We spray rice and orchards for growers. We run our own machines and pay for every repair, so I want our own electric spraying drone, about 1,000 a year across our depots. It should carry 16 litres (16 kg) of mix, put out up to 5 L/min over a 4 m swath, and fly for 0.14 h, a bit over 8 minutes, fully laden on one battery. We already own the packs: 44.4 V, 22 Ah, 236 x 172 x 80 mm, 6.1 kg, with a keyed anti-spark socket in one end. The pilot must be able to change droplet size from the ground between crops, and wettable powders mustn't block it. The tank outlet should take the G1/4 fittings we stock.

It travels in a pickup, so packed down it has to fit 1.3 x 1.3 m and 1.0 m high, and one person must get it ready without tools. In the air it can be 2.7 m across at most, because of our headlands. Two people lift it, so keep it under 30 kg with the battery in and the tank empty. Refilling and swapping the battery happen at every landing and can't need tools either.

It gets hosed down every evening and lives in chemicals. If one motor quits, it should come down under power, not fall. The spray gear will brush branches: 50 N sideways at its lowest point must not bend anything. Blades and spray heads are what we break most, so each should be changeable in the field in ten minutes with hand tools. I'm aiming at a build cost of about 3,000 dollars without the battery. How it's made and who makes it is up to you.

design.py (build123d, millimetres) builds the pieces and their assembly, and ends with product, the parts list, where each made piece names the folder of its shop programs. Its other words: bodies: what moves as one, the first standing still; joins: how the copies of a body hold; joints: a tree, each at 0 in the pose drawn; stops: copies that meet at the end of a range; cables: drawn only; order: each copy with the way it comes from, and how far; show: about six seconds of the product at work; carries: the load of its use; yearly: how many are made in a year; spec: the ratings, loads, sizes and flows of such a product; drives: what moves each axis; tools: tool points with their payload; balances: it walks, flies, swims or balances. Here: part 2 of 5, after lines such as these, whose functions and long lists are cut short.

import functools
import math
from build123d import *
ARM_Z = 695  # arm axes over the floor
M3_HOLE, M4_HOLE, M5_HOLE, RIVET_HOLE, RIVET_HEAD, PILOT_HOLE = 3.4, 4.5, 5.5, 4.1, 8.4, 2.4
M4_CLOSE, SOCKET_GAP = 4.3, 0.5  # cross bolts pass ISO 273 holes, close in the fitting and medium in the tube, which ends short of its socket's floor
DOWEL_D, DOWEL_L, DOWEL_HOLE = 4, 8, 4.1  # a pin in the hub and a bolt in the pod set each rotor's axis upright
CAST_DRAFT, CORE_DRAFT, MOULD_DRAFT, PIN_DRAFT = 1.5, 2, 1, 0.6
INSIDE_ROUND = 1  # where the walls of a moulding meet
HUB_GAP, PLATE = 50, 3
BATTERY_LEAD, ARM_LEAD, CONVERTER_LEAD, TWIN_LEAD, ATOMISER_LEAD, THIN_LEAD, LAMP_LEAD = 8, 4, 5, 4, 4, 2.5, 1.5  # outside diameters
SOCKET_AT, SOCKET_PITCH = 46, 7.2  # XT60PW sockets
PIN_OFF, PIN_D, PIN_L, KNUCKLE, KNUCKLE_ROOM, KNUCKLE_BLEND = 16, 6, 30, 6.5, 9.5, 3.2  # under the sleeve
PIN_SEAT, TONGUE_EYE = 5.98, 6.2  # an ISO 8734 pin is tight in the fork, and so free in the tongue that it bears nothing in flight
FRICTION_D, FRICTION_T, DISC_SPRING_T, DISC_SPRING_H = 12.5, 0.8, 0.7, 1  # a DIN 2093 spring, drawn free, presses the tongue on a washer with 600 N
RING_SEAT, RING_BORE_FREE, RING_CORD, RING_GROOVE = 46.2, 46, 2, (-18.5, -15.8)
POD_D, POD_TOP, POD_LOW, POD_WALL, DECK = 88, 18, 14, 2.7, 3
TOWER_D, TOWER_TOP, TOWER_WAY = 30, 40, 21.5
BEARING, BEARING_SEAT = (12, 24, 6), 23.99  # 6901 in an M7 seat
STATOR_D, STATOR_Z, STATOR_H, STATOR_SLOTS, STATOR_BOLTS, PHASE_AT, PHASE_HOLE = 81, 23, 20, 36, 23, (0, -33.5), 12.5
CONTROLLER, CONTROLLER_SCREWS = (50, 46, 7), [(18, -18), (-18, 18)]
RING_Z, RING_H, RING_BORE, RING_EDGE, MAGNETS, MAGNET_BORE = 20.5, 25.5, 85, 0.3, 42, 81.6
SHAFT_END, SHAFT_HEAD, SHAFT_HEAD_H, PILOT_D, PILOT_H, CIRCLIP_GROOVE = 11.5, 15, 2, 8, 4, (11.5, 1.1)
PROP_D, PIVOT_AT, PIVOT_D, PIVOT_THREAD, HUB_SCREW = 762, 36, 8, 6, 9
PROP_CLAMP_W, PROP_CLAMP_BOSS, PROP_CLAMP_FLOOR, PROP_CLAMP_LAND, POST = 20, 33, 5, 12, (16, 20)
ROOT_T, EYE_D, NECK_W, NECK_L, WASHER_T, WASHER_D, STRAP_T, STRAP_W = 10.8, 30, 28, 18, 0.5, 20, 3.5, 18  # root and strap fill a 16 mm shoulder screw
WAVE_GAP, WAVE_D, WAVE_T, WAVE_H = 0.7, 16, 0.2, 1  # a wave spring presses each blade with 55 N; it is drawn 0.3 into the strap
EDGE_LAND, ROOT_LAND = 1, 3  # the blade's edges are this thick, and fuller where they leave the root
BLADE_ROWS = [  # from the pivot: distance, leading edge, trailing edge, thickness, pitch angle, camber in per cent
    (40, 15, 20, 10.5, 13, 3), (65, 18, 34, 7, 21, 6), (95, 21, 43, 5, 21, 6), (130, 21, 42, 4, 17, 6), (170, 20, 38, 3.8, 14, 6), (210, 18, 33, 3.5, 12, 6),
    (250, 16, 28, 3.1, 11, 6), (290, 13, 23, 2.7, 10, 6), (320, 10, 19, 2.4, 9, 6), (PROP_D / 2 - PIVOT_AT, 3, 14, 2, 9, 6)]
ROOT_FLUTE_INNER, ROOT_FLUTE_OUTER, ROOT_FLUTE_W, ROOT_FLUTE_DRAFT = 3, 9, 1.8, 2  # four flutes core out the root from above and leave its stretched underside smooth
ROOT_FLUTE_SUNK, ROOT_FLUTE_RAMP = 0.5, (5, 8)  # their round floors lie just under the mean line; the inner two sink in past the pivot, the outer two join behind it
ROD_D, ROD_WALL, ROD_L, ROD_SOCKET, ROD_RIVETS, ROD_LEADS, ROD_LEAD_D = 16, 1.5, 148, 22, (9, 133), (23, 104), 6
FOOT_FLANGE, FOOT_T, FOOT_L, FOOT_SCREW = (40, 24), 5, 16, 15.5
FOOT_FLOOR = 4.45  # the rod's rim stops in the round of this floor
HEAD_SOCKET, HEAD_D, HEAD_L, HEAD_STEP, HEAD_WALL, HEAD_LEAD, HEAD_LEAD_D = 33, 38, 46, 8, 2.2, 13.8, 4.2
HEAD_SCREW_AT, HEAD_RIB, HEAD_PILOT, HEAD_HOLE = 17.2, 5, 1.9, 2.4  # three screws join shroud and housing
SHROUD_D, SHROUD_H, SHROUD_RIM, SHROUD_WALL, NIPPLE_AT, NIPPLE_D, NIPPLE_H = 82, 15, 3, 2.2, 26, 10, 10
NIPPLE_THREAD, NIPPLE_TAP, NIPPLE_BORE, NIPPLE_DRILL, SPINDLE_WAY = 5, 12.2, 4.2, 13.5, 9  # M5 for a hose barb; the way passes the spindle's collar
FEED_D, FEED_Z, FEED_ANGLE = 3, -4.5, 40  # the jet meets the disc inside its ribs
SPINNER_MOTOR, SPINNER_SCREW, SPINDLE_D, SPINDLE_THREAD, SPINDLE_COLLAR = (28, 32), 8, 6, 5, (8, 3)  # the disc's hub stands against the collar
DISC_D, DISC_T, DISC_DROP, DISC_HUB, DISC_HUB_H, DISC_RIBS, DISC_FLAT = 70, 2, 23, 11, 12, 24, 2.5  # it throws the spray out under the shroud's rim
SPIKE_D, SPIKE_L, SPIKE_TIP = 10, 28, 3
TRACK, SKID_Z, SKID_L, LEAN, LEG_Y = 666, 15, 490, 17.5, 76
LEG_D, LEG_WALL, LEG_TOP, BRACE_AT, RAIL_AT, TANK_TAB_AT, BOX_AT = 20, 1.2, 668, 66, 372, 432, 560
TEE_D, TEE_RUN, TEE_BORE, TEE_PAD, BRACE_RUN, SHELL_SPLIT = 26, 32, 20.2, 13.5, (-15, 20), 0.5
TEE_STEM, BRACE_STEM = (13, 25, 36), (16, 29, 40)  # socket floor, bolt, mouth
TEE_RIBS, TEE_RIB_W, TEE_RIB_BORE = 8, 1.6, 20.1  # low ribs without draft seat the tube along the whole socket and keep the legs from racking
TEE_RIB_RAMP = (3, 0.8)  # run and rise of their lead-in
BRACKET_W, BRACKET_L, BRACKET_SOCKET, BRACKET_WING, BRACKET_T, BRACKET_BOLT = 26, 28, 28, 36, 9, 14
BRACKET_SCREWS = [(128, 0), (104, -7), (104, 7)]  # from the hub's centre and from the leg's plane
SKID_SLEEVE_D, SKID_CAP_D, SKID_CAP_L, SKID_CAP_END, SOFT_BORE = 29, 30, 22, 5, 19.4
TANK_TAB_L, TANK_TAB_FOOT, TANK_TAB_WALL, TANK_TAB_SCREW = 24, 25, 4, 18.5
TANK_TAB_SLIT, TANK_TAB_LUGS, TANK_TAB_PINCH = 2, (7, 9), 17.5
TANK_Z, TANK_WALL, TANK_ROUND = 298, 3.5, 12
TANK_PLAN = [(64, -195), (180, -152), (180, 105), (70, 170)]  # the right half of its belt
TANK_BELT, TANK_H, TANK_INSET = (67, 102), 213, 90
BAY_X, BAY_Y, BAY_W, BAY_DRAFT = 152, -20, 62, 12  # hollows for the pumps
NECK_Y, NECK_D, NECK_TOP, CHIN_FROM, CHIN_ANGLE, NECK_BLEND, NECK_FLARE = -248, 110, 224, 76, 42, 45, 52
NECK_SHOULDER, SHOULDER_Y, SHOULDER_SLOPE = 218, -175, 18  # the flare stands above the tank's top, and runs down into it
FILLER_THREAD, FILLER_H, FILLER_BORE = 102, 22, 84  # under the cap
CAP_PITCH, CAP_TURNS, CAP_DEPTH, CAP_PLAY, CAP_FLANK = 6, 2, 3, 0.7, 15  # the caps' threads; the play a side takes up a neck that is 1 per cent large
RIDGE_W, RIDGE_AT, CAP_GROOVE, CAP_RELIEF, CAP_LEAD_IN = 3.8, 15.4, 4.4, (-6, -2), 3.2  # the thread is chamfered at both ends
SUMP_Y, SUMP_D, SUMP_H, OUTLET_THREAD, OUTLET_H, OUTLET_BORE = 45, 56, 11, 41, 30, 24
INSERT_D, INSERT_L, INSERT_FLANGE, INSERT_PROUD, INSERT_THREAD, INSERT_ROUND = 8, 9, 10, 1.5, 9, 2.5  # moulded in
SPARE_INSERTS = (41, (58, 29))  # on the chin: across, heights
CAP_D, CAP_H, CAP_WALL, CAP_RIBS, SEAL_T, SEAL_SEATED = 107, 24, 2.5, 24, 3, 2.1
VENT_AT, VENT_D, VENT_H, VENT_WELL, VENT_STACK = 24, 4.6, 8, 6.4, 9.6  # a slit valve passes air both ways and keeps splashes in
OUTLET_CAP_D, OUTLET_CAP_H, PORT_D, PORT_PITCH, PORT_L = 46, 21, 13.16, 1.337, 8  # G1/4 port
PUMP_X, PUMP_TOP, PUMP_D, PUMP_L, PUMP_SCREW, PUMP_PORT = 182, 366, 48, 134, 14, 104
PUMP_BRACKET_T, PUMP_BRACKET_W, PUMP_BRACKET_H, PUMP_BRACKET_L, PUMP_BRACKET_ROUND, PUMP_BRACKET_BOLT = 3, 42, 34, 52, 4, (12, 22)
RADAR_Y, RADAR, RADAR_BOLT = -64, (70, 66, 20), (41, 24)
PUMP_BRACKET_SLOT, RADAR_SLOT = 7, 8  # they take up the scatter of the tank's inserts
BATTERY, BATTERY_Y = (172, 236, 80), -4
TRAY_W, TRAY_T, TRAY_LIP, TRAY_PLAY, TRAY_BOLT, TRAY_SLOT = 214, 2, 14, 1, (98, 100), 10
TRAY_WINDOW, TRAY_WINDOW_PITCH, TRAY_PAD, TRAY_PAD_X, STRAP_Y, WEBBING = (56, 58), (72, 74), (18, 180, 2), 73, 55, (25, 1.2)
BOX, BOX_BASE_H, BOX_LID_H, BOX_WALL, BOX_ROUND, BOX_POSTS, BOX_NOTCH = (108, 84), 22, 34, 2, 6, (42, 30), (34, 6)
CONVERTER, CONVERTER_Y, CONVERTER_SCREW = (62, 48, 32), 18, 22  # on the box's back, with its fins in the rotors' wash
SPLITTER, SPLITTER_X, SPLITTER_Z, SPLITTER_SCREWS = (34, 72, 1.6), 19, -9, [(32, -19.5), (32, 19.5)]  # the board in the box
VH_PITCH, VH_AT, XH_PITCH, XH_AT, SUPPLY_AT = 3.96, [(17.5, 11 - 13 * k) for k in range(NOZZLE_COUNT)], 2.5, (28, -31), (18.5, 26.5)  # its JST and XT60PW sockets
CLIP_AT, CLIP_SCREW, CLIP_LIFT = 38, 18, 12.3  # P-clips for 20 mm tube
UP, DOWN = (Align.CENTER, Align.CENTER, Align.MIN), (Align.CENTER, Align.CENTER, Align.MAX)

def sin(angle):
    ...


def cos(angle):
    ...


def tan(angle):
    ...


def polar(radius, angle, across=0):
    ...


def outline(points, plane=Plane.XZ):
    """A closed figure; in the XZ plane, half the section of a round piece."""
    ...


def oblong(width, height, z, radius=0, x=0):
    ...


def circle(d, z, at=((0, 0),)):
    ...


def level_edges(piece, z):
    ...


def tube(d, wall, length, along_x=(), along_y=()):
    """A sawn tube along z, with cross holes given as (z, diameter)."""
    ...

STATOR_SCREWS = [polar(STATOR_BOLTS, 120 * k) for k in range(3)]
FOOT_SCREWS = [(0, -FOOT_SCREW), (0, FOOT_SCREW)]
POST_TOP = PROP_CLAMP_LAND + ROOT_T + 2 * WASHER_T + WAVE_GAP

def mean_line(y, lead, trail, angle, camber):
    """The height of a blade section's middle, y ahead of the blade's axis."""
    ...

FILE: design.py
def aerofoil(x, lead, trail, thick, angle, camber, land=EDGE_LAND):
    """A blade's section at x; the leading edge is at +y, and it is thickest a third of the way along its arched mean line."""
    chord, spots = lead + trail, []
    for f, full in ((0, 0), (0.05, 0.5), (0.15, 0.87), (0.33, 1), (0.55, 0.83), (0.78, 0.46), (1, 0)):
        y = lead - f * chord
        spots.append((y, mean_line(y, lead, trail, angle, camber), (land + full * (thick - land)) / 2))
    with BuildSketch(Plane.YZ.offset(x)) as section:
        with BuildLine():
            steps = [k / (len(spots) - 1) for k in range(len(spots))]
            back = Edge.make_spline([(y, mean + half) for y, mean, half in spots], parameters=steps)
            face = Edge.make_spline([(y, mean - half) for y, mean, half in spots[::-1]], parameters=steps)
            add([back, face])
            for start, end, side in ((back @ 1, face @ 0, -1), (face @ 1, back @ 0, 1)):  # the edges are crowned, for draft
                Bezier(start, (start + end) / 2 + (side * land * tan(MOULD_DRAFT), 0), end)
        make_face()
    return section.sketch


def root_flute_section(x, y, floor):
    side, rise = ROOT_FLUTE_W / 2 * cos(ROOT_FLUTE_DRAFT), ROOT_FLUTE_W / 2 * (1 - sin(ROOT_FLUTE_DRAFT))
    mouth = side + (ROOT_T - rise) * tan(ROOT_FLUTE_DRAFT)
    with BuildSketch(Plane((x, y, floor), x_dir=(0, 1, 0), z_dir=(1, 0, 0))) as section:
        with BuildLine():
            ThreePointArc((-side, rise), (0, 0), (side, rise))
            Polyline((side, rise), (mouth, ROOT_T), (-mouth, ROOT_T), (-side, rise))
        make_face()
    return section.sketch


def root_flute(y, start):
    """The sections of a flute: from its start, a list of (distance, floor), it follows the blade's twist and runs out before the widest chord."""
    *middle, (end, level) = [(NECK_L, 0)] + [(x, mean_line(y, lead, trail, angle, camber)) for x, lead, trail, _, angle, camber in BLADE_ROWS[:3]]
    floors = start + [(x, z - ROOT_FLUTE_SUNK) for x, z in middle] + [(end, level + ROOT_T / 2)]
    return [root_flute_section(x, y, floor) for x, floor in floors]


@functools.cache
def make_anticlockwise_blade():
    half, lean = ROOT_T / 2, ROOT_T / 2 * tan(MOULD_DRAFT)
    neck = aerofoil(NECK_L, NECK_W / 2 - lean, NECK_W / 2 - lean, ROOT_T, 0, 0, ROOT_T)
    with BuildPart() as blade:
        loft([neck, aerofoil(*BLADE_ROWS[0], ROOT_LAND)] + [aerofoil(*row) for row in BLADE_ROWS[1:]])
        extrude(neck, NECK_L, (-1, 0, 0))
        revolve(outline([(0, -half), (EYE_D / 2 - lean, -half), (EYE_D / 2, 0), (EYE_D / 2 - lean, half), (0, half)]), Axis.Z)
        revolve(root_flute_section(0, ROOT_FLUTE_OUTER, -ROOT_FLUTE_SUNK), Axis.Z, 180, mode=Mode.SUBTRACT)
        for side in (-1, 1):
            loft(root_flute(side * ROOT_FLUTE_OUTER, [(0, -ROOT_FLUTE_SUNK)]), ruled=True, mode=Mode.SUBTRACT)
            loft(root_flute(side * ROOT_FLUTE_INNER, [(ROOT_FLUTE_RAMP[0], half + ROOT_FLUTE_SUNK), (ROOT_FLUTE_RAMP[1], -ROOT_FLUTE_SUNK)]), ruled=True, mode=Mode.SUBTRACT)
        Hole(PIVOT_D / 2 + 0.1)
    return blade.part


def make_clockwise_blade():
    with BuildPart() as blade:
        add(mirror(make_anticlockwise_blade(), Plane.XZ, mode=Mode.PRIVATE))
    return blade.part


# ---------------------------------------------------------------- Atomiser

ROD_SEAT = ROD_D + 0.2


def foot_moulding():
    with BuildPart() as foot:
        with BuildSketch():
            SlotOverall(*FOOT_FLANGE, rotation=90)
        extrude(amount=-FOOT_T - INSIDE_ROUND, taper=CORE_DRAFT)
        with BuildPart(mode=Mode.INTERSECT) as root:  # the round at the socket's root runs out over the flange's sides
            extrude(circle(2 * FOOT_FLANGE[0], 0), -FOOT_T)
            socket = extrude(circle(ROD_SOCKET + 0.3, -FOOT_T), -FOOT_L, taper=MOULD_DRAFT)
            fillet(level_edges(root, -FOOT_T).sort_by(SortBy.LENGTH)[0], INSIDE_ROUND)
        add(socket)
        extrude(circle(ROD_SEAT, -FOOT_FLOOR), -FOOT_L - FOOT_T, taper=-0.5, mode=Mode.SUBTRACT)
        fillet(level_edges(foot, -FOOT_FLOOR), INSIDE_ROUND)
        with Locations(*FOOT_SCREWS):
            Hole(M3_HOLE / 2)
    return foot.part


def make_rod_foot():
    with BuildPart() as foot:
        add(foot_moulding())
        with Locations(Location((0, 0, -FOOT_T - ROD_RIVETS[0]), (0, 90, 0))):
            Cylinder(RIVET_HOLE / 2, ROD_SOCKET, align=UP, mode=Mode.SUBTRACT)
    return foot.part


def make_drop_rod():
    with BuildPart() as rod:
        add(tube(ROD_D, ROD_WALL, ROD_L))
        for downs, d, turn in ((ROD_RIVETS, RIVET_HOLE, 90), (ROD_LEADS, ROD_LEAD_D, -90)):
            with Locations(*[Location((0, 0, ROD_L - down), (0, turn, 0)) for down in downs]):
                Cylinder(d / 2, ROD_D, align=UP, mode=Mode.SUBTRACT)
    return rod.part


HEAD_MOUTH, HEAD_SCREWS = HEAD_D / 2 - HEAD_WALL + 0.4, [polar(HEAD_SCREW_AT, 120 * k) for k in range(3)]


def housing_moulding():
    """The atomiser's motor housing; the rod's end stands on z = 0."""
    wall, r = HEAD_WALL, HEAD_D / 2
    with BuildPart() as housing:
        revolve(outline([(0, 0), (ROD_SEAT / 2, 0), (ROD_SEAT / 2 + 0.3, HEAD_SOCKET), (ROD_SOCKET / 2 - 0.3, HEAD_SOCKET), (ROD_SOCKET / 2 + 0.25, 0), (r - 1.4, 0), (r - 0.4, -1),
                         (r - 0.3, -HEAD_STEP), (r + 0.15, -HEAD_STEP), (r + 0.6, -HEAD_L), (HEAD_MOUTH, -HEAD_L), (r - 0.4 - wall, -wall - 0.6), (r - 1 - wall, -wall), (0, -wall)]), Axis.Z)
        with BuildPart():  # ribs for the screws
            extrude(circle(HEAD_RIB, -HEAD_L, HEAD_SCREWS), HEAD_L - 1, taper=-0.5)
            extrude(circle(2 * HEAD_MOUTH + wall, -HEAD_L), HEAD_L, taper=MOULD_DRAFT, mode=Mode.INTERSECT)
        extrude(circle(HEAD_PILOT, -HEAD_L, HEAD_SCREWS), 8.5, taper=PIN_DRAFT, mode=Mode.SUBTRACT)
        with Locations((-HEAD_LEAD, 0)):
            Hole(HEAD_LEAD_D / 2, wall + 1)  # the lead slides in it, greased, and gets its plug afterwards
    return housing.part


def make_atomiser_housing():
    with BuildPart() as housing:
        add(housing_moulding())
        with Locations(Location((0, 0, ROD_L - ROD_RIVETS[1]), (0, 90, 0))):
            Cylinder(RIVET_HOLE / 2, ROD_SOCKET, align=UP, mode=Mode.SUBTRACT)
    return housing.part


SPINNER_SCREWS = [(0, -SPINNER_SCREW), (0, SPINNER_SCREW)]


def shroud_casting():
    """The bell under the housing. The motor stands on z = 0 and sheds its heat through it to the spray."""
    wall, r, rim, spigot = SHROUD_WALL, HEAD_D / 2 + 0.6, SHROUD_D / 2, HEAD_MOUTH - 0.15
    with BuildPart() as shroud:
        revolve(outline([(0, 0), (spigot - 1.6, 0), (spigot - 1.4, 2.5), (spigot - 0.1, 2.5), (spigot, 0), (r, 0), (rim - 0.2, -SHROUD_H),
                         (rim, -SHROUD_H - SHROUD_RIM), (rim - wall, -SHROUD_H - SHROUD_RIM), (rim - wall - 0.2, -SHROUD_H - 1), (r - 0.2, -wall), (0, -wall)]), Axis.Z)
        extrude(circle(HEAD_RIB + 0.6, 0, HEAD_SCREWS), 3, taper=-CORE_DRAFT, mode=Mode.SUBTRACT)
        with BuildPart():  # nipple for the hose barb
            extrude(circle(NIPPLE_D, NIPPLE_H, [(-NIPPLE_AT, 0)]), -NIPPLE_H - SHROUD_H, taper=-CAST_DRAFT)
            revolve(outline([(r, NIPPLE_H), (r, -1), (rim - 1, -SHROUD_H - 0.5), (rim - 1, NIPPLE_H)]), Axis.Z, mode=Mode.INTERSECT)
        extrude(circle(NIPPLE_BORE - 0.4, NIPPLE_H, [(-NIPPLE_AT, 0)]), FEED_Z - NIPPLE_H, taper=CORE_DRAFT, mode=Mode.SUBTRACT)
    return shroud.part


FEED = Location((-NIPPLE_AT, 0, FEED_Z), (0, 180 - FEED_ANGLE, 0))  # z along the jet


def make_atomiser_shroud():
    with BuildPart() as shroud:
        add(shroud_casting())
        for places, d in (([(0, 0)], SPINDLE_WAY), (SPINNER_SCREWS, M3_HOLE), (HEAD_SCREWS, HEAD_HOLE)):
            with Locations(*places):
                Hole(d / 2, SHROUD_WALL)
        with Locations((-NIPPLE_AT, 0, NIPPLE_H)):
            Hole(NIPPLE_THREAD / 2, NIPPLE_TAP)
            Hole(NIPPLE_BORE / 2, NIPPLE_DRILL)
        with Locations(FEED):
            Cylinder(FEED_D / 2, NIPPLE_D, align=UP, mode=Mode.SUBTRACT)
            Cone(0, FEED_D / 2, 0.3 * FEED_D, align=DOWN, mode=Mode.SUBTRACT)
    return shroud.part


def spindle_outline(play):
    with BuildSketch() as figure:
        Circle(SPINDLE_D / 2 + play)
        with Locations((DISC_FLAT + play, 0)):
            Rectangle(SPINDLE_D, SPINDLE_D, align=(Align.MIN, Align.CENTER), mode=Mode.SUBTRACT)
    return figure.sketch


def make_atomiser_disc():
    with BuildPart() as disc:
        Cylinder(DISC_D / 2, DISC_T, align=UP)
        extrude(circle(DISC_HUB, DISC_T), DISC_HUB_H, taper=MOULD_DRAFT)
        with BuildSketch(Plane.XY.offset(DISC_T)):  # ribs that part the film into threads
            with PolarLocations(DISC_D / 2 - 11, DISC_RIBS):
                Rectangle(20, 1.2)
        extrude(amount=1.2)
        extrude(spindle_outline(0.05), DISC_T + DISC_HUB_H, mode=Mode.SUBTRACT)
        extrude(circle(SPINDLE_D + 0.8, 0), DISC_T + DISC_HUB_H / 2, taper=CORE_DRAFT, mode=Mode.SUBTRACT)
    return disc.part


SPIKE_OUTSIDE, SPIKE_TAP = [(SPIKE_TIP / 2, -SPIKE_L), (SPIKE_D / 2, -10), (SPIKE_D / 2, 0)], 8


def make_disc_nut():
    with BuildPart() as nut:
        revolve(outline([(0, -SPIKE_L)] + SPIKE_OUTSIDE + [(0, 0)]), Axis.Z)
        Cylinder(SPINDLE_THREAD / 2, SPIKE_TAP, align=DOWN, mode=Mode.SUBTRACT)  # M5
    return nut.part


# ---------------------------------------------------------------- Landing gear
# Along a leg z is up, x outward and y along the skid.

HUB_UNDER = ARM_Z - HUB_GAP / 2 - PLATE
LEG_L = LEG_TOP - TEE_STEM[0]
LEG_HOLES = [at - TEE_STEM[0] for at in (TEE_STEM[1], RAIL_AT, LEG_TOP - BRACKET_BOLT)]
RAIL_L = 2 * (LEG_Y - TEE_STEM[0] - SOCKET_GAP)
BRACE_L = TRACK - 2 * (BRACE_AT * sin(LEAN) + BRACE_STEM[0])
LEG_X_HOLES = [(z, M4_HOLE) for z in LEG_HOLES]
LEG_Y_HOLES = [(BRACE_AT - TEE_STEM[0], M4_HOLE)]
SKID_HOLES = [(SKID_L / 2 + side * LEG_Y, M4_HOLE) for side in (-1, 1)]
RAIL_HOLES = [(RAIL_L / 2 + side * (LEG_Y - TEE_STEM[1]), M4_HOLE) for side in (-1, 1)]
BRACE_HOLES = [(z, M4_HOLE) for z in (BRACE_STEM[1] - BRACE_STEM[0], BRACE_L - BRACE_STEM[1] + BRACE_STEM[0])]
SKID_SLEEVE_WALL = (SKID_SLEEVE_D - SOFT_BORE) / 2
SKID_SLEEVE_L = SKID_L / 2 + SKID_CAP_END - SKID_CAP_L - LEG_Y - TEE_RUN / 2 - 2


def make_front_leg():
    return tube(LEG_D, LEG_WALL, LEG_L, LEG_X_HOLES)


def make_rear_leg():
    return tube(LEG_D, LEG_WALL, LEG_L, LEG_X_HOLES, LEG_Y_HOLES)


def make_skid():
    return tube(LEG_D, LEG_WALL, SKID_L, SKID_HOLES)


def make_side_rail():
    return tube(LEG_D, LEG_WALL, RAIL_L, RAIL_HOLES)


def make_cross_brace():
    return tube(LEG_D, LEG_WALL, BRACE_L, BRACE_HOLES)


def make_skid_sleeve():
    return tube(SKID_SLEEVE_D, SKID_SLEEVE_WALL, SKID_SLEEVE_L)


TEE_BOLTS, BRACE_BOLTS = [(0, 0), (0, TEE_STEM[1])], [(0, 0), polar(BRACE_STEM[1], 90 - LEAN)]


def socket_plane(angle, at=0):
    return Plane((*polar(at, angle), 0), x_dir=(0, 0, 1), z_dir=(*polar(1, angle), 0))


def tee_rib(depth):
    run, rise = TEE_RIB_RAMP
    with BuildPart() as rib:
        extrude(outline([(0, 0), (rise, 0), (rise, depth + run / 2), (0, depth - run / 2)]), TEE_RIB_W / 2, both=True)
    return rib.part


def tee_socket(angle, floor=0, length=60):
    rib = tee_rib(TEE_STEM[2] - floor if floor else TEE_RUN / 2)
    with BuildPart(socket_plane(angle, floor)) as socket:
        Cone(TEE_BORE / 2, TEE_BORE / 2 + length * tan(PIN_DRAFT), length, align=UP)
        with PolarLocations(TEE_RIB_BORE / 2, TEE_RIBS, start_angle=180 / TEE_RIBS):
            add(rib, mode=Mode.SUBTRACT)
        if floor:
            Cylinder(LEG_D / 2 - 0.7, floor, align=DOWN)
    return socket.part


TEE_SOCKETS = [(0, 0), (180, 0), (90, TEE_STEM[0])]  # direction, floor


def make_square_tee():
    """A fitting for 20 mm tube: the run lies along x, the stem along y, and two bolts along z."""
    with BuildPart() as fitting:
        Cylinder(TEE_D / 2, TEE_RUN, rotation=(0, 90, 0))
        with Locations(socket_plane(90)):
            Cylinder(TEE_D / 2 - 0.2, TEE_STEM[2], align=UP)
        for amount in (TEE_PAD, -TEE_PAD):
            extrude(circle(10, 0, TEE_BOLTS), amount, taper=CORE_DRAFT)
        for socket in TEE_SOCKETS:
            add(tee_socket(*socket), mode=Mode.SUBTRACT)
        with Locations(*TEE_BOLTS):
            Hole(M4_CLOSE / 2)
    return fitting.part


def half_round(d, angle, start, end):
    """Half a round bar over the clamp's split, with draft on its ends."""
    with BuildPart() as bar:
        with BuildSketch(Plane.XY.offset(SHELL_SPLIT)):
            with Locations(polar((start + end) / 2, angle)):
                Rectangle(end - start, 2 * d, rotation=angle)
        extrude(amount=d, taper=MOULD_DRAFT)
        with Locations(socket_plane(angle)):
            Cylinder(d / 2, 4 * end, mode=Mode.INTERSECT)
    return bar.part


def brace_seats():
    with BuildPart() as seats:
        Cylinder(LEG_D / 2, 2 * BRACE_RUN[1] + 4, rotation=(0, 90, 0))
        with Locations(socket_plane(90 - LEAN)):
            Cylinder(LEG_D / 2 - 0.01, BRACE_STEM[2] + 2, align=UP)
    return seats.part


def make_right_brace_shell():
    """Half of the split fitting between a rear leg and the cross brace."""
    with BuildPart() as shell:
        add(half_round(TEE_D, 0, *BRACE_RUN))
        add(half_round(TEE_D - 0.4, 90 - LEAN, 0, BRACE_STEM[2]))
        extrude(circle(10, SHELL_SPLIT, BRACE_BOLTS), TEE_PAD - SHELL_SPLIT, taper=CORE_DRAFT)
        add(brace_seats(), mode=Mode.SUBTRACT)
        with Locations(*BRACE_BOLTS):
            Hole(M4_CLOSE / 2)
    return shell.part


def make_left_brace_shell():
    with BuildPart() as shell:
        add(mirror(make_right_brace_shell(), Plane.XY, mode=Mode.PRIVATE))
    return shell.part


def under_plate(x, down=0):
    """A point of the bottom plate's underside, x from the hub's centre, as seen from a leg's top."""
    across, up = x - TRACK / 2, HUB_UNDER - down - SKID_Z
    return across * cos(LEAN) + up * sin(LEAN), up * cos(LEAN) - across * sin(LEAN) - LEG_TOP


def bracket_section():
    half, inner = BRACKET_W / 2, BRACKET_SCREWS[0][0] - BRACKET_WING + 5
    wing, edge = under_plate(inner, BRACKET_T), under_plate(BRACKET_SCREWS[0][0] + 7)
    return [(-half, -BRACKET_SOCKET), (half, -BRACKET_SOCKET), (half, edge[1] - 6), edge, under_plate(inner), wing, (-half, wing[1] - (-half - wing[0]) * tan(LEAN))]


BRACKET_TAP, LEG_SEAT = 10, LEG_D + 0.2


def make_leg_bracket():
    with BuildPart() as bracket:
        extrude(outline(bracket_section()), BRACKET_L / 2, both=True)
        Cylinder(LEG_SEAT / 2, BRACKET_SOCKET, align=DOWN, mode=Mode.SUBTRACT)
        chamfer(bracket.faces().sort_by(Axis.Z)[0].edges().filter_by(GeomType.CIRCLE), 0.5)
        with Locations((0, 0, -BRACKET_BOLT)):
            Cylinder(M4_CLOSE / 2, 2 * BRACKET_W, rotation=(0, 90, 0), mode=Mode.SUBTRACT)
        for x, y in BRACKET_SCREWS:
            across, up = under_plate(x)
            with Locations(Location((across, y, up), (0, LEAN, 0))):
                Hole(2, BRACKET_TAP)  # M4
    return bracket.part


TANK_SIDE = (TRACK / 2 - (TANK_Z + TANK_BELT[1] - SKID_Z) * tan(LEAN) - TANK_PLAN[1][0]) * cos(LEAN)  # from a leg's axis to the tank's wall
TANK_TAB_REACH = TANK_SIDE - INSERT_PROUD


def tank_tab_section():
    """A collar on the leg; its foot lies against the tank at -x and reaches past the leg toward -y."""
    fixed_lug, free_lug = TANK_TAB_LUGS
    with BuildSketch() as section:
        Circle(TEE_D / 2)
        Rectangle(TANK_TAB_REACH, fixed_lug, align=(Align.MAX, Align.MAX))
        Rectangle(TANK_TAB_PINCH + 5.5, free_lug, align=(Align.MAX, Align.MIN))
        with Locations((-TANK_TAB_REACH, 0)):
            Rectangle(TANK_TAB_WALL, TANK_TAB_FOOT, align=(Align.MIN, Align.MAX))
        fillet([v for v in section.vertices() if abs(v.Y + fixed_lug) < 0.01 or abs(v.Y - free_lug) < 0.01], 1.5)
        Circle(LEG_D / 2, mode=Mode.SUBTRACT)
    return section.sketch


def make_tank_tab():
    with BuildPart() as tab:
        extrude(tank_tab_section(), TANK_TAB_L / 2, both=True)
        Box(2 * TANK_TAB_REACH, TANK_TAB_SLIT, 2 * TANK_TAB_L, align=(Align.MAX, Align.CENTER, Align.CENTER), mode=Mode.SUBTRACT)
        with Locations(Location((-TANK_TAB_REACH, -TANK_TAB_SCREW, 0), (0, 90, 0))):
            Cylinder(M5_HOLE / 2, TANK_TAB_WALL, align=UP, mode=Mode.SUBTRACT)
        with Locations(Location((-TANK_TAB_PINCH, 0, 0), (90, 0, 0))):
            Cylinder(M4_HOLE / 2, TANK_TAB_LUGS[0], align=UP, mode=Mode.SUBTRACT)
            Cylinder(2, TANK_TAB_LUGS[1], align=DOWN, mode=Mode.SUBTRACT)  # M4
    return tab.part


# ---------------------------------------------------------------- Tank

CHIN_SLOPE = math.degrees(math.atan2(TANK_BELT[0], TANK_INSET))
LEG_FRAMES = [Rot(0, 0, turn) * Pos(TRACK / 2, 0, SKID_Z) * Rot(0, -LEAN, 0) for turn in (0, 180)]  # right, left
LEGS = [frame * Pos(0, way * side * LEG_Y, 0) for frame, way in zip(LEG_FRAMES, (1, -1)) for side in (-1, 1)]  # front and rear of each side
FORWARD = [Rot(turn, 0, 0) for turn in (0, 0, 180, 180)]  # on each leg: -y toward the nose
TANK_TABS = [leg * Pos(0, 0, TANK_TAB_AT) * forward for leg, forward in zip(LEGS, FORWARD)]
PUMP_SIDES = [Pos(0, BAY_Y, 0) * Rot(0, 0, turn) for turn in (0, 180)]

# Seats of the brass inserts, each looking out of the tank's wall
TAB_SEATS = [Pos(0, 0, -TANK_Z) * tab * Pos(-TANK_SIDE, -TANK_TAB_SCREW, 0) * Rot(0, 90, 0) for tab in TANK_TABS]
PUMP_SEATS = [side * Pos(BAY_X, way * PUMP_BRACKET_BOLT[0], PUMP_TOP - TANK_Z + PUMP_BRACKET_BOLT[1]) * Rot(0, 90, 0) for side in PUMP_SIDES for way in (-1, 1)]
TRAY_SEATS = [Pos(sx * TRAY_BOLT[0], BATTERY_Y + sy * TRAY_BOLT[1], TANK_H) for sx in (-1, 1) for sy in (-1, 1)]
RADAR_SEATS = [Pos(sx * RADAR_BOLT[0], RADAR_Y + sy * RADAR_BOLT[1], 0) * Rot(180, 0, 0) for sx in (-1, 1) for sy in (-1, 1)]
SPARE_SEATS = [Pos(sx * SPARE_INSERTS[0], TANK_PLAN[0][1] + (TANK_BELT[0] - z) / tan(CHIN_SLOPE), z) * Rot(180 - CHIN_SLOPE, 0, 0) for sx in (-1, 1) for z in SPARE_INSERTS[1]]
INSERT_SEATS = TAB_SEATS + PUMP_SEATS + TRAY_SEATS + RADAR_SEATS + SPARE_SEATS


def belt_outline(inset, z):
    with BuildSketch(Plane.XY.offset(z)) as belt:
        Polygon(*TANK_PLAN, *[(-x, y) for x, y in TANK_PLAN[::-1]], align=None)
        if inset:
            offset(amount=-inset, kind=Kind.INTERSECTION)
    return belt.sketch


def neck_outline(root, skin, z):
    """The filler neck from above; it flares into the tank's front at y = root."""
    side = NECK_D / 2
    half = [(side, NECK_Y), (side, root), (side + 36 * sin(NECK_FLARE), root + 36 * cos(NECK_FLARE)), (side + 5, root + 58)]
    with BuildSketch(Plane.XY.offset(z)) as neck:
        Polygon(*half, *[(-x, y) for x, y in half[::-1]], align=None)
        fillet([v for v in neck.vertices() if abs(v.Y - root) < 0.01], NECK_BLEND)
        with Locations((0, NECK_Y)):
            Circle(side)
        if skin:
            offset(amount=-skin, kind=Kind.INTERSECTION)
    return neck.sketch

def ridge(root, width, z, turns):
    """Turns of a right-handed thread that stands outward from a round wall, from z upward."""
    section = [(root + h, side * (width / 2 - h * tan(CAP_FLANK))) for h, side in ((-0.5, -1), (CAP_DEPTH, -1), (CAP_DEPTH, 1), (-0.5, 1))]
    with BuildPart() as turn:
        sweep(outline(section), Edge.make_helix(CAP_PITCH, CAP_PITCH, root), is_frenet=True)
    return [Pos(0, 0, z + k * CAP_PITCH) * Rot(0, 0, 90) * turn.part for k in range(turns)]


def spout(thread, height, shoulder, length, skin):
    """A threaded mouth on its shoulder, with its rim on z = 0."""
    neck = thread / 2 - CAP_DEPTH - CAP_PLAY
    with BuildPart() as mouth:
        with BuildSketch(Plane.XZ) as half:
            Polygon((0, -skin), (0, -length), (shoulder / 2 - skin, -length), (shoulder / 2 - skin, -height - skin), (neck - skin, -height - skin), (neck - skin, -skin), align=None)
            fillet(half.vertices().sort_by_distance((neck - skin, -height - skin))[0], 0.5 + skin)
        revolve(axis=Axis.Z)
        if not skin:
            add(ridge(neck, RIDGE_W, -RIDGE_AT, CAP_TURNS))
    return mouth.part


FILLER_RIM, OUTLET_RIM = Pos(0, NECK_Y, NECK_TOP + FILLER_H), Pos(0, SUMP_Y, -OUTLET_H) * Rot(180, 0, 0)


@functools.cache
def tank_form(skin=0.0):
    """The tank's shape, that far under its skin."""
    low, high = TANK_BELT
    lower, upper = skin * tan((90 - CHIN_SLOPE) / 2), skin * tan(LEAN / 2)
    sections = [(TANK_INSET + skin * tan(CHIN_SLOPE / 2), skin), (skin, low + lower), (skin, high - upper), ((TANK_H - high) * tan(LEAN) + skin * tan((90 - LEAN) / 2), TANK_H - skin)]
    with BuildPart() as form:
        loft([belt_outline(*section) for section in sections], ruled=True)
        fillet(form.edges(), TANK_ROUND - skin)
        for side in PUMP_SIDES:
            with BuildSketch(side) as bay:
                half = BAY_W / 2 + skin * tan((90 - BAY_DRAFT) / 2)
                Polygon((BAY_X - skin, -half), (BAY_X + 50, -half - (50 + skin) * tan(BAY_DRAFT)), (BAY_X + 50, half + (50 + skin) * tan(BAY_DRAFT)), (BAY_X - skin, half), align=None)
                fillet(bay.vertices().group_by(Axis.X)[0], 6 + skin)
            extrude(amount=TANK_H, mode=Mode.SUBTRACT)
        with BuildPart() as neck:
            loft([neck_outline(TANK_PLAN[0][1] - 16, skin, low / 2), neck_outline(TANK_PLAN[0][1] + 27, skin, NECK_SHOULDER - skin)])
            split(bisect_by=Plane((0, TANK_PLAN[0][1], CHIN_FROM), z_dir=(0, sin(CHIN_ANGLE), cos(CHIN_ANGLE))).offset(skin))
            fillet(neck.faces().sort_by(Axis((0, 0, 0), (0, sin(CHIN_ANGLE), cos(CHIN_ANGLE))))[0].edges().filter_by(lambda e: e.center().Z > low / 2 + 1), 8 - skin)
            split(bisect_by=Plane((0, SHOULDER_Y, NECK_SHOULDER), z_dir=(0, -sin(SHOULDER_SLOPE), -cos(SHOULDER_SLOPE))).offset(skin))
        add(FILLER_RIM * spout(FILLER_THREAD, FILLER_H, NECK_D, NECK_TOP + FILLER_H - TANK_H + 20, skin))
        add(OUTLET_RIM * spout(OUTLET_THREAD, OUTLET_H - SUMP_H, SUMP_D, OUTLET_H + 10, skin))
        if skin:
            with BuildPart():  # the melt rounds the corner between neck and shoulder
                extrude(oblong(NECK_D, NECK_D, NECK_SHOULDER - 1 - skin).moved(Pos(0, NECK_Y + NECK_D / 2 + 22)), 4)
                with Locations((0, NECK_Y, NECK_SHOULDER - 1 - skin)):
                    Cone(NECK_D / 2 - skin + 3, NECK_D / 2 - skin - 1, 4, align=UP, mode=Mode.INTERSECT)
            fillet([e for e in form.edges().filter_by(GeomType.CIRCLE) if abs(e.radius - SUMP_D / 2 + skin) < 0.01 and abs(e.arc_center.Z - skin) < 0.01], skin)
    return form.part


def insert_shank(coat=0.0):
    """An insert's knurled shank in the wall, or the melt that coats it, so that no hole passes through."""
    with BuildPart() as shank:
        with Locations((0, 0, -coat / 2)):
            Cylinder(INSERT_D / 2 + coat, INSERT_L + coat / 2, align=DOWN)
        fillet(shank.faces().sort_by(Axis.Z)[0].edges(), INSERT_ROUND + coat)
        if coat:
            with Locations((0, 0, 0.5 - coat)):
                Cone(INSERT_D / 2 + coat - 0.2, INSERT_D / 2 + coat + 1.3, 2.5, align=DOWN)
    return shank.part


def make_tank():
    with BuildPart() as tank:
        add(tank_form())
        add(tank_form(TANK_WALL), mode=Mode.SUBTRACT)
        with Locations(*INSERT_SEATS):
            add(insert_shank(TANK_WALL))
        with Locations((0, NECK_Y, NECK_TOP + FILLER_H)):
            Hole(FILLER_BORE / 2, 2 * TANK_WALL)
        with Locations((0, SUMP_Y, -OUTLET_H)):
            Hole(OUTLET_BORE / 2, 2 * TANK_WALL)
        with Locations(*INSERT_SEATS):
            add(insert_shank(), mode=Mode.SUBTRACT)
    return tank.part


def cap_shell(d, height, thread, ribs, rib_d):
    """A ribbed cap as it leaves the mould, open downward; the inside of its crown lies on z = 0."""
    with BuildPart() as cap:
        extrude(circle(d, CAP_WALL - height), height, taper=MOULD_DRAFT)
        fillet(cap.faces().sort_by(Axis.Z)[-1].edges(), 2)
        extrude(circle(rib_d, CAP_WALL - height, [polar(d / 2 - 0.6, 360 * k / ribs) for k in range(ribs)]), height - 3, taper=CORE_DRAFT)
        extrude(circle(thread - 2 * CAP_DEPTH - 0.6, 0), CAP_WALL - height, taper=-PIN_DRAFT, mode=Mode.SUBTRACT)
    return cap.part


GROOVE_AT = (CAP_GROOVE - RIDGE_W) / 2 + CAP_PLAY * tan(CAP_FLANK) - 0.03 - RIDGE_AT - SEAL_SEATED - 2 * CAP_PITCH  # its lower flank bears on the neck's ridge


def threaded_cap(moulding, height, thread):
    """The thread is cut in the moulding, where a larger run would have an unscrewing core"""
    bore, relief, (low, high) = thread / 2 - CAP_DEPTH, thread / 2 + 0.1, CAP_RELIEF
    with BuildPart() as cap:
        add(moulding)
        extrude(circle(2 * bore, CAP_RELIEF[1]), -height, mode=Mode.SUBTRACT)
        chamfer(cap.faces().sort_by(Axis.Z)[0].inner_wires()[0].edges(), CAP_LEAD_IN)
        for turn in ridge(bore, CAP_GROOVE, GROOVE_AT, CAP_TURNS + 2):
            add(turn, mode=Mode.SUBTRACT)
        revolve(outline([(0, high), (relief, high), (relief, low), (relief - CAP_LEAD_IN, low - CAP_LEAD_IN), (0, low - CAP_LEAD_IN)]), Axis.Z, mode=Mode.SUBTRACT)
    return cap.part


def filler_moulding():
    with BuildPart() as cap:
        add(cap_shell(CAP_D, CAP_H, FILLER_THREAD, CAP_RIBS, 4.4))
        extrude(circle(VENT_STACK, CAP_WALL, [(VENT_AT, 0)]), VENT_H, taper=MOULD_DRAFT)
        extrude(circle(VENT_WELL, CAP_WALL, [(VENT_AT, 0)]), VENT_H, taper=-MOULD_DRAFT, mode=Mode.SUBTRACT)
        extrude(circle(VENT_D, 0, [(VENT_AT, 0)]), CAP_WALL, mode=Mode.SUBTRACT)
    return cap.part


def make_filler_cap():
    return threaded_cap(filler_moulding(), CAP_H, FILLER_THREAD)


SEAL_D = FILLER_THREAD - 2 * CAP_DEPTH  # it passes the thread, and is 0.6 tight in its seat under the crown


def make_cap_seal():
    return tube(SEAL_D, (SEAL_D - FILLER_BORE) / 2, SEAL_T)


PORT_CORE = 11.8  # tapping size for G1/4


def outlet_moulding():
    with BuildPart() as cap:
        add(cap_shell(OUTLET_CAP_D, OUTLET_CAP_H, OUTLET_THREAD, 12, 3.6))
        extrude(circle(PORT_D + 6, CAP_WALL), PORT_L - CAP_WALL, taper=CORE_DRAFT)
        extrude(circle(PORT_CORE - 0.3, 0), PORT_L, taper=MOULD_DRAFT, mode=Mode.SUBTRACT)
    return cap.part


def make_outlet_cap():
    with BuildPart() as cap:
        add(threaded_cap(outlet_moulding(), OUTLET_CAP_H, OUTLET_THREAD))
        Hole(PORT_D / 2)  # G1/4
    return cap.part


PUMP_BRACKET_FOOT = PUMP_X - BAY_X - INSERT_PROUD


def make_pump_bracket():
    """An angle: its back lies on x = 0 against the tank, and the pump hangs under z = 0."""
    t = PUMP_BRACKET_T
    with BuildPart() as bracket:
        extrude(outline([(0, 0), (PUMP_BRACKET_L, 0), (PUMP_BRACKET_L, t), (t, t), (t, PUMP_BRACKET_H), (0, PUMP_BRACKET_H)]), PUMP_BRACKET_W / 2, both=True)
        corners = bracket.edges().filter_by(Axis.Y).sort_by_distance((0, 0, 0))
        fillet(corners[1], t)
        fillet(bracket.edges().filter_by(Axis.Y).sort_by_distance((0, 0, 0))[0], 2 * t)
        fillet(bracket.edges().filter_by(Axis.Z).group_by(Axis.X)[-1] + bracket.edges().filter_by(Axis.X).group_by(Axis.Z)[-1], PUMP_BRACKET_ROUND)
        with Locations(*[(PUMP_BRACKET_FOOT, side * PUMP_SCREW, t) for side in (-1, 1)]):
            Hole(M4_HOLE / 2, t)
        with BuildSketch(Plane.YZ):
            with Locations(*[(side * PUMP_BRACKET_BOLT[0], PUMP_BRACKET_BOLT[1]) for side in (-1, 1)]):
                SlotOverall(PUMP_BRACKET_SLOT, M5_HOLE)
        extrude(amount=t, mode=Mode.SUBTRACT)
    return bracket.part


TRAY_INSIDE = BATTERY[1] + TRAY_PLAY


def shrinkage_slots(x, y, length):
    """Four slots for bolts in the tank's inserts; they point to the middle, as the tank shrinks."""
    with BuildSketch() as slots:
        for place in GridLocations(2 * x, 2 * y, 2, 2):
            with Locations(place):
                SlotOverall(length, M5_HOLE, rotation=math.degrees(math.atan2(place.position.Y, place.position.X)))
    return slots.sketch


def tray_openings():
    with BuildSketch() as openings:
        with GridLocations(*TRAY_WINDOW_PITCH, 2, 3):
            RectangleRounded(*TRAY_WINDOW, 10)
        with GridLocations(BATTERY[0] + WEBBING[1], 2 * STRAP_Y, 2, 2):
            SlotOverall(WEBBING[0] + 5, 4, rotation=90)
        add(shrinkage_slots(*TRAY_BOLT, TRAY_SLOT))
    return openings.sketch


def make_battery_tray():
    """A lip at each end stops the battery fore and aft; the straps hold it down and sideways."""
    t = TRAY_T
    with BuildPart() as tray:
        with BuildSketch(Plane.YZ):
            with Locations((0, 2 * TRAY_LIP)):
                RectangleRounded(TRAY_INSIDE + 2 * t, 4 * TRAY_LIP, 2 * t)
                RectangleRounded(TRAY_INSIDE, 4 * TRAY_LIP - 2 * t, t, mode=Mode.SUBTRACT)
            Rectangle(2 * TRAY_INSIDE, 2 * TRAY_LIP, mode=Mode.INTERSECT)
        extrude(amount=TRAY_W / 2, both=True)
        fillet(tray.edges().filter_by(Axis.Y).group_by(Axis.Z)[-1], 2 * t)
        extrude(tray_openings(), t, mode=Mode.SUBTRACT)
    return tray.part


def make_tray_pad():
    with BuildPart() as pad:
        extrude(oblong(*TRAY_PAD[:2], 0, 3), TRAY_PAD[2])
    return pad.part


# ---------------------------------------------------------------- Converter box
# Both halves have their rim on z = 0, and x along the leg.

BOX_SCREWS = [(sx * BOX_POSTS[0], sy * BOX_POSTS[1]) for sx in (-1, 1) for sy in (-1, 1)]
CLIP_SCREWS = [(-CLIP_AT, 0), (CLIP_AT, 0)]
CONVERTER_SCREWS = [(-CONVERTER_SCREW, CONVERTER_Y), (CONVERTER_SCREW, CONVERTER_Y)]


def box_notch():
    with BuildPart() as notch:  # the leads leave at the lower end
        extrude(oblong(4 * BOX_WALL, BOX_NOTCH[0], 0, 0, -BOX[0] / 2), -BOX_NOTCH[1], taper=5)
    return notch.part


def box_shell(depth):
    length, width = BOX
    way = math.copysign(1, depth)
    with BuildPart() as shell:
        extrude(oblong(length, width, 0, BOX_ROUND), depth, taper=CAST_DRAFT)
        fillet(shell.faces().sort_by(Axis.Z)[-1 if way > 0 else 0].edges(), 3)
        with BuildPart(mode=Mode.SUBTRACT) as room:
            extrude(oblong(length - 2 * BOX_WALL, width - 2 * BOX_WALL, 0, BOX_ROUND - BOX_WALL), depth - way * BOX_WALL, taper=CAST_DRAFT)
            fillet(room.faces().sort_by(Axis.Z)[-1 if way > 0 else 0].edges(), 3 - BOX_WALL)
    return shell.part


def make_box_base():
    with BuildPart() as base:
        add(box_shell(-BOX_BASE_H))
        extrude(circle(5.8, 0, BOX_SCREWS), BOX_WALL - BOX_BASE_H, taper=-0.5)
        extrude(circle(PILOT_HOLE, 0, BOX_SCREWS), -10, taper=PIN_DRAFT, mode=Mode.SUBTRACT)
        extrude(circle(3.8, -BOX_BASE_H, BOX_SCREWS), 10, taper=CORE_DRAFT, mode=Mode.SUBTRACT)
        extrude(circle(5.8, SPLITTER_Z, SPLITTER_SCREWS), BOX_WALL - BOX_BASE_H - SPLITTER_Z, taper=-0.5)
        extrude(circle(PILOT_HOLE, SPLITTER_Z, SPLITTER_SCREWS), -10, taper=PIN_DRAFT, mode=Mode.SUBTRACT)
        for places, d in ((CLIP_SCREWS, M5_HOLE), (CONVERTER_SCREWS, M4_HOLE)):
            with Locations(*places):
                Hole(d / 2)
        add(box_notch(), mode=Mode.SUBTRACT)
    return base.part


def make_box_lid():
    with BuildPart() as lid:
        add(box_shell(BOX_LID_H))
        extrude(circle(9.4, 0, BOX_SCREWS), BOX_LID_H - BOX_WALL, taper=-MOULD_DRAFT)  # wells for the screws
        extrude(circle(6.2, BOX_WALL, BOX_SCREWS), BOX_LID_H, taper=-MOULD_DRAFT, mode=Mode.SUBTRACT)
        with Locations(*BOX_SCREWS):
            Hole(1.6)
    return lid.part


def make_splitter_board():
    pins = [([(x, y + k * VH_PITCH) for x, y in VH_AT for k in (-1, 0, 1)], 1.7), ([(XH_AT[0] + side * XH_PITCH / 2, XH_AT[1]) for side in (-1, 1)], 1),
            ([(SUPPLY_AT[0], SUPPLY_AT[1] + side * SOCKET_PITCH / 2) for side in (-1, 1)], 2.7)]
    with BuildPart() as board:
        extrude(oblong(*SPLITTER[:2], 0, 3, SPLITTER_X), SPLITTER[2])
        for places, d in [(SPLITTER_SCREWS, 3.2), *pins]:
            with Locations(*places):
                Hole(d / 2)
    return board.part


# ---------------------------------------------------------------- Standard parts

CAP_HEADS = {3: (5.5, 3, 2.5), 4: (7, 4, 3), 5: (8.5, 5, 4)}  # ISO 4762: diameter, height, key
BUTTON_HEADS = {3: (5.7, 1.65, 2), 4: (7.6, 2.2, 2.5), 5: (9.5, 2.75, 3), 8: (14, 4.4, 5)}  # ISO 7380
LOCK_NUTS = {3: (5.5, 2.4, 4), 4: (7, 3.2, 5), 5: (8, 4.7, 6.2)}  # ISO 10511: across flats, hexagon, height
PAN_HEADS = {2.2: (4.2, 1.83), 2.9: (5.5, 2.4)}  # tapping screws: diameter, height
THIN_WASHER = 0.5


def hexagon(flats, z):
    with BuildSketch(Plane.XY.offset(z)) as figure:
        RegularPolygon(flats / 2, 6, major_radius=False)
    return figure.sketch


def shank(d, length):
    return [(d / 2, 0), (d / 2, 0.12 * d - length), (0.38 * d, -length), (0, -length)]


def cap_screw(d, length):
    head, high, key = CAP_HEADS[d]
    with BuildPart() as screw:
        revolve(outline([(0, high), (0.45 * head, high), (head / 2, 0.9 * high), (head / 2, 0)] + shank(d, length)), Axis.Z)
        extrude(hexagon(key, high), -0.55 * high, mode=Mode.SUBTRACT)
    return screw.part


def button_screw(d, length):
    head, high, key = BUTTON_HEADS[d]
    with BuildPart() as screw:
        with BuildSketch(Plane.XZ):
            with BuildLine():
                Polyline((head / 2, 0.15 * high), (head / 2, 0), *shank(d, length), (0, high), (0.2 * head, high))
                RadiusArc((0.2 * head, high), (head / 2, 0.15 * high), 0.55 * head)
            make_face()
        revolve(axis=Axis.Z)
        extrude(hexagon(key, high), -0.6 * high, mode=Mode.SUBTRACT)
    return screw.part


def tapping_screw(d, length):
    head, high = PAN_HEADS[d]
    with BuildPart() as screw:
        revolve(outline([(0, high), (0.33 * head, high), (head / 2, 0.55 * high), (head / 2, 0), (d / 2, 0), (d / 2, 0.8 * d - length), (0.1 * d, -length), (0, -length)]), Axis.Z)
        for size in ((d, d / 4), (d / 4, d)):
            extrude(oblong(*size, high), -0.55 * high, mode=Mode.SUBTRACT)
    return screw.part


def lock_nut(d):
    flats, hexagonal, high = LOCK_NUTS[d]
    with BuildPart() as nut:
        extrude(hexagon(flats, 0), hexagonal)
        revolve(outline([(0, hexagonal), (0.47 * flats, hexagonal), (0.4 * flats, high), (0, high)]), Axis.Z)
        Hole(d / 2)
    return nut.part


def standoff(length):
    with BuildPart() as post:
        extrude(hexagon(5.5, 0), length)
        with Locations((0, 0, 0), (0, 0, length - min(8, length / 2))):
            Cylinder(1.5, min(8, length / 2), align=UP, mode=Mode.SUBTRACT)
    return post.part


def blind_rivet(grip):
    with BuildPart() as rivet:
        revolve(outline([(0, 0.6), (1.2, 0.6), (1.2, 1.7), (2.8, 1.35), (RIVET_HEAD / 2, 0.6), (RIVET_HEAD / 2, 0), (2, 0), (2, -grip), (2.9, -grip - 1.6), (2.1, -grip - 4), (0, -grip - 4)]), Axis.Z)
    return rivet.part


def grommet(hole, bore):
    flange = hole / 2 + 1.4
    with BuildPart() as ring:
        revolve(outline([(bore / 2, -2), (flange, -2), (flange, 0), (hole / 2, 0), (hole / 2, PLATE), (flange, PLATE), (flange, PLATE + 2), (bore / 2, PLATE + 2)]), Axis.Z)
    return ring.part


def make_rod_grommet():
    """As it lies, bent round the drop rod, which runs along z."""
    r, flange = ROD_D / 2, 1.5
    with BuildPart() as ring:
        Cylinder(r + flange, ROD_D)
        Cylinder(r - ROD_WALL - flange, ROD_D, mode=Mode.SUBTRACT)
        add(Pos(0, 0, -r) * tube(ROD_D, ROD_WALL, ROD_D, [(r, ROD_LEAD_D)]), mode=Mode.SUBTRACT)
        with Locations(Rot(0, -90, 0)):
            Cylinder(ROD_LEAD_D / 2 + flange, ROD_D, align=UP, mode=Mode.INTERSECT)
            Cylinder(2, ROD_D, align=UP, mode=Mode.SUBTRACT)
    return ring.part


def washer(bore, outside, thick=THIN_WASHER):
    return tube(outside, (outside - bore) / 2, thick)


def make_wave_spring():
    bore, rise = PIVOT_D + 0.2, (WAVE_H - WAVE_T) / 2
    section = outline([(bore / 2, 0), (WAVE_D / 2, 0), (WAVE_D / 2, WAVE_T), (bore / 2, WAVE_T)])
    with BuildPart() as wave:
        loft([Pos(0, 0, rise * (1 - cos(3 * angle))) * Rot(0, 0, angle) * section for angle in range(0, 121, 15)])
    with BuildPart() as spring:
        with PolarLocations(0, 3):
            add(wave.part)
    return spring.part


def make_pivot_screw():
    shoulder = POST_TOP - PROP_CLAMP_LAND + STRAP_T
    with BuildPart() as screw:
        revolve(outline([(0, shoulder + 5.5), (6, shoulder + 5.5), (6.5, shoulder + 5), (6.5, shoulder), (PIVOT_D / 2, shoulder), (PIVOT_D / 2, 0)] + shank(PIVOT_THREAD, 11)), Axis.Z)
        extrude(hexagon(4, shoulder + 5.5), -3.3, mode=Mode.SUBTRACT)
    return screw.part


def make_hinge_pin():
    lead = 0.2 * PIN_D
    with BuildPart() as pin:
        revolve(outline([(0, 0), (PIN_D / 2 - lead * tan(15), 0), (PIN_D / 2, lead), (PIN_D / 2, PIN_L), (0, PIN_L)]), Axis.Z)
        fillet(pin.faces().sort_by(Axis.Z)[-1].edges(), 0.08 * PIN_D)
    return pin.part


def make_stub_pin():
    with BuildPart() as pin:
        add(tube(DOWEL_D, 0.8, DOWEL_L))
        Box(DOWEL_D, 0.6, DOWEL_L, align=(Align.MIN, Align.CENTER, Align.MIN), mode=Mode.SUBTRACT)
    return pin.part


def make_disc_spring():
    inner, outer, cone = TONGUE_EYE / 2, FRICTION_D / 2, DISC_SPRING_H - DISC_SPRING_T
    with BuildPart() as spring:
        revolve(outline([(outer, 0), (outer, DISC_SPRING_T), (inner, DISC_SPRING_H), (inner, cone)]), Axis.Z)
    return spring.part


def make_lock_ring():
    with BuildPart() as ring:
        Torus((RING_BORE_FREE + RING_CORD) / 2, RING_CORD / 2)
    return ring.part


def make_circlip():
    inner = CIRCLIP_GROOVE[0] / 2
    with BuildPart() as ring:
        with BuildSketch():
            with Locations((0, 0.36)):
                Circle(inner + 1.45)
            with Locations((0, -0.6 * inner)):
                Rectangle(10, inner, align=(Align.CENTER, Align.MAX))
            Circle(inner + 3.3, mode=Mode.INTERSECT)
            Circle(inner, mode=Mode.SUBTRACT)
            Rectangle(3.3, 4 * inner, align=(Align.CENTER, Align.MAX), mode=Mode.SUBTRACT)
            with Locations((-3.35, -6.5), (3.35, -6.5)):
                Circle(0.85, mode=Mode.SUBTRACT)
        extrude(amount=1)
    return ring.part


def make_bearing_inner():
    return tube(15.8, (15.8 - BEARING[0]) / 2, BEARING[2])


def make_bearing_outer():
    with BuildPart() as ring:  # with its balls and seals
        revolve(outline([(7.95, 0.3), (10.1, 0.3), (10.1, 0), (BEARING[1] / 2 - 0.3, 0), (BEARING[1] / 2, 0.3), (BEARING[1] / 2, BEARING[2] - 0.3), (BEARING[1] / 2 - 0.3, BEARING[2]),
                         (10.1, BEARING[2]), (10.1, BEARING[2] - 0.3), (7.95, BEARING[2] - 0.3)]), Axis.Z)
    return ring.part


def make_insert():
    with BuildPart() as insert:
        Cylinder(INSERT_FLANGE / 2, INSERT_PROUD, align=UP)
        add(insert_shank())
        with Locations((0, 0, INSERT_PROUD)):
            Hole(2.5, INSERT_THREAD)
    return insert.part


def two_loop_tie(d, loop, reach):
    """Round a tube, which lies along z, and once more round what runs beside it at -y."""
    with BuildPart() as tie:
        with BuildSketch():
            Circle(d / 2 + 1.2)
            Rectangle(5, reach - loop / 2, align=(Align.CENTER, Align.MAX))
            with Locations((0, -reach)):
                Circle(loop / 2 + 1.2)
                Circle(loop / 2, mode=Mode.SUBTRACT)
            Circle(d / 2, mode=Mode.SUBTRACT)
        extrude(amount=2.4, both=True)
    return tie.part


def make_lead_tie():
    with BuildPart() as tie:  # drawn tight on a battery lead, it stands on the grommet and takes the pull off the board
        with BuildSketch():
            Circle(BATTERY_LEAD / 2 + 1.2)
            Rectangle(5, BATTERY_LEAD / 2 + 5, align=(Align.CENTER, Align.MAX))
            Circle(BATTERY_LEAD / 2, mode=Mode.SUBTRACT)
        extrude(amount=3.6)
    return tie.part


def make_p_clip():
    with BuildPart() as clip:
        with BuildSketch(Plane.YZ):
            with Locations((-CLIP_SCREW, -CLIP_LIFT)):
                Circle(CLIP_LIFT)
                Circle(LEG_D / 2, mode=Mode.SUBTRACT)
            with Locations((6, 0)):
                Rectangle(CLIP_SCREW + 6, 1.8, align=(Align.MAX, Align.MAX))
        extrude(amount=6, both=True)
        Cylinder(2.65, 4, mode=Mode.SUBTRACT)
    return clip.part


def make_skid_cap():
    with BuildPart() as cap:
        with Locations((0, 0, SKID_CAP_END)):
            Cylinder(SKID_CAP_D / 2, SKID_CAP_L, align=DOWN)
        fillet(cap.faces().sort_by(Axis.Z)[-1].edges(), 4)
        Cylinder(SOFT_BORE / 2, SKID_CAP_L, align=DOWN, mode=Mode.SUBTRACT)
    return cap.part


# ---------------------------------------------------------------- Bought drives


def make_stator():
    with BuildPart() as stator:  # carrier, laminations and coils
        revolve(outline([(TOWER_D / 2 + 0.02, POD_TOP), (27, POD_TOP), (27, STATOR_Z), (30, STATOR_Z), (30, STATOR_Z + STATOR_H), (26, STATOR_Z + STATOR_H), (26, POD_TOP + 10), (18, POD_TOP + 10),
                         (18, TOWER_TOP - 2), (TOWER_D / 2 + 0.02, TOWER_TOP - 2)]), Axis.Z)
        with BuildSketch(Plane.XY.offset(STATOR_Z)):
            with PolarLocations(29, STATOR_SLOTS):
                Rectangle(STATOR_D / 2 - 29.1, 3, align=(Align.MIN, Align.CENTER))
        extrude(amount=STATOR_H)
        with BuildSketch(Plane.XY.offset(STATOR_Z - 3)):
            with PolarLocations(35, STATOR_SLOTS):
                Rectangle(8, 5)
        extrude(amount=STATOR_H + 6)
        with Locations(*[(x, y, POD_TOP) for x, y in STATOR_SCREWS]):
            Cylinder(2, 9, align=UP, mode=Mode.SUBTRACT)
    return stator.part


def make_magnets():
    with BuildPart() as magnets:  # in their spacing cage
        with BuildSketch():
            Circle(RING_BORE / 2 - 0.03)
            Circle(MAGNET_BORE / 2, mode=Mode.SUBTRACT)
            with PolarLocations(MAGNET_BORE / 2, MAGNETS):
                Rectangle(2, 1, mode=Mode.SUBTRACT)
        extrude(amount=STATOR_H)
    return magnets.part


PHASE_PLUG, PHASE_PLUG_AT, PHASE_PITCH = (14, 21, 8), (-4, 11.5, 11), 6.5  # MR60
MOTOR_PLUG, MOTOR_PLUG_X = (7, 8, 6), -12


def phase_pins():
    with BuildPart() as pins:
        Box(7, PHASE_PLUG[1] - 3, PHASE_PLUG[2] - 3, align=(Align.MAX, Align.CENTER, Align.CENTER))
        chamfer(pins.edges().filter_by(Axis.X).group_by(Axis.Y)[0], 1.5)  # the key
    return pins.part


def make_motor_controller():
    length, width, thick = CONTROLLER
    with BuildPart() as controller:  # heat spreader, board, switches, capacitors, lead outlet and phase socket
        extrude(oblong(length, width, 0, 3), thick)
        with BuildSketch(Plane.XY.offset(thick)):
            with Locations((16, -9)):
                with GridLocations(8, 10, 2, 2):
                    Rectangle(6, 8)
        extrude(amount=2.5)
        with Locations((-3, -17, thick + 4), (-3, -6, thick + 4)):
            Cylinder(5, 22, rotation=(0, 90, 0))
        with Locations((-length / 2, 0, thick)):
            Box(8, 16, 13, align=(Align.MIN, Align.CENTER, Align.MIN))
        with Locations(PHASE_PLUG_AT):
            Box(10, *PHASE_PLUG[1:], align=(Align.MAX, Align.CENTER, Align.CENTER))
            add(phase_pins(), mode=Mode.SUBTRACT)
        with Locations(*CONTROLLER_SCREWS):
            Cylinder(1.5, thick - 1, align=UP, mode=Mode.SUBTRACT)
    return controller.part


def make_phase_plug():
    with BuildPart() as plug:
        Box(PHASE_PLUG[0], PHASE_PLUG[1], PHASE_PLUG[2] - 0.4, align=(Align.MIN, Align.CENTER, Align.CENTER))
        add(phase_pins())
    return plug.part


def motor_pins():
    with BuildPart() as pins:
        with Locations((MOTOR_PLUG_X + 1.5, 0)):
            Box(3, 6, 4, align=DOWN)
        chamfer(pins.edges().filter_by(Axis.Z).group_by(Axis.X)[0], 1)  # the key
    return pins.part


def make_motor_plug():
    with BuildPart() as plug:
        extrude(oblong(*MOTOR_PLUG[:2], 0, 1.5, MOTOR_PLUG_X), MOTOR_PLUG[2])
        add(motor_pins())
    return plug.part


def make_atomiser_motor():
    d, length = SPINNER_MOTOR
    with BuildPart() as case:
        Cylinder(d / 2, length, align=UP)
        chamfer(case.faces().sort_by(Axis.Z)[-1].edges(), 1)
        Cylinder(3.03, length - 4, align=UP, mode=Mode.SUBTRACT)
        with Locations((0, 0, length)):
            add(motor_pins(), mode=Mode.SUBTRACT)
        with Locations(*SPINNER_SCREWS):
            Cylinder(1.5, 6, align=UP, mode=Mode.SUBTRACT)
    return case.part


def make_atomiser_spindle():
    shoulder = DISC_DROP - DISC_T - DISC_HUB_H
    with BuildPart() as spindle:
        with Locations((0, 0, -shoulder)):
            Cylinder(SPINDLE_D / 2, shoulder + SPINNER_MOTOR[1] - 4.05, align=UP)
            Cylinder(SPINDLE_COLLAR[0] / 2, SPINDLE_COLLAR[1], align=UP)
        Cylinder(SPINDLE_THREAD / 2, DISC_DROP + 6, align=DOWN)
        extrude(spindle_outline(0).moved(Pos(0, 0, -shoulder)), shoulder + 0.5 - DISC_DROP)  # it ends short, so that the nut clamps the disc
    return spindle.part


PUMP_STUB = 36


def make_pump():
    """Motor on top, valve head under it, pressure switch at the bottom; inlet at +y, outlet at -y."""
    with BuildPart() as pump:
        Cylinder(PUMP_D / 2, 78, align=DOWN)
        chamfer(pump.faces().sort_by(Axis.Z)[-1].edges(), 2)
        extrude(oblong(PUMP_D + 2, PUMP_D + 2, -78, 9), -36)
        extrude(oblong(35, 35, -114, 5), 114 - PUMP_L)
        with Locations((0, 0, -PUMP_L)):
            Cylinder(3, 6, align=DOWN)
        with Locations(Location((0, 0, -PUMP_PORT), (90, 0, 0))):
            Cylinder(7, 2 * PUMP_STUB)
            Cylinder(3, 2 * PUMP_STUB, mode=Mode.SUBTRACT)
        with Locations((0, 0, -14)):
            Cylinder(10.05, 82, align=DOWN, mode=Mode.SUBTRACT)
        Hole(4.05, 14)
        with Locations((0, -PUMP_SCREW), (0, PUMP_SCREW)):
            Hole(2, 9)
    return pump.part


def make_pump_shaft():
    with BuildPart() as shaft:  # rotor and eccentric
        with Locations((0, 0, -14.05)):
            Cylinder(10, 55, align=DOWN)
        with Locations((0, 0, -0.5)):
            Cylinder(4, 95.45, align=DOWN)
        with Locations((1.5, 0, -86)):
            Cylinder(8, 8)
    return shaft.part
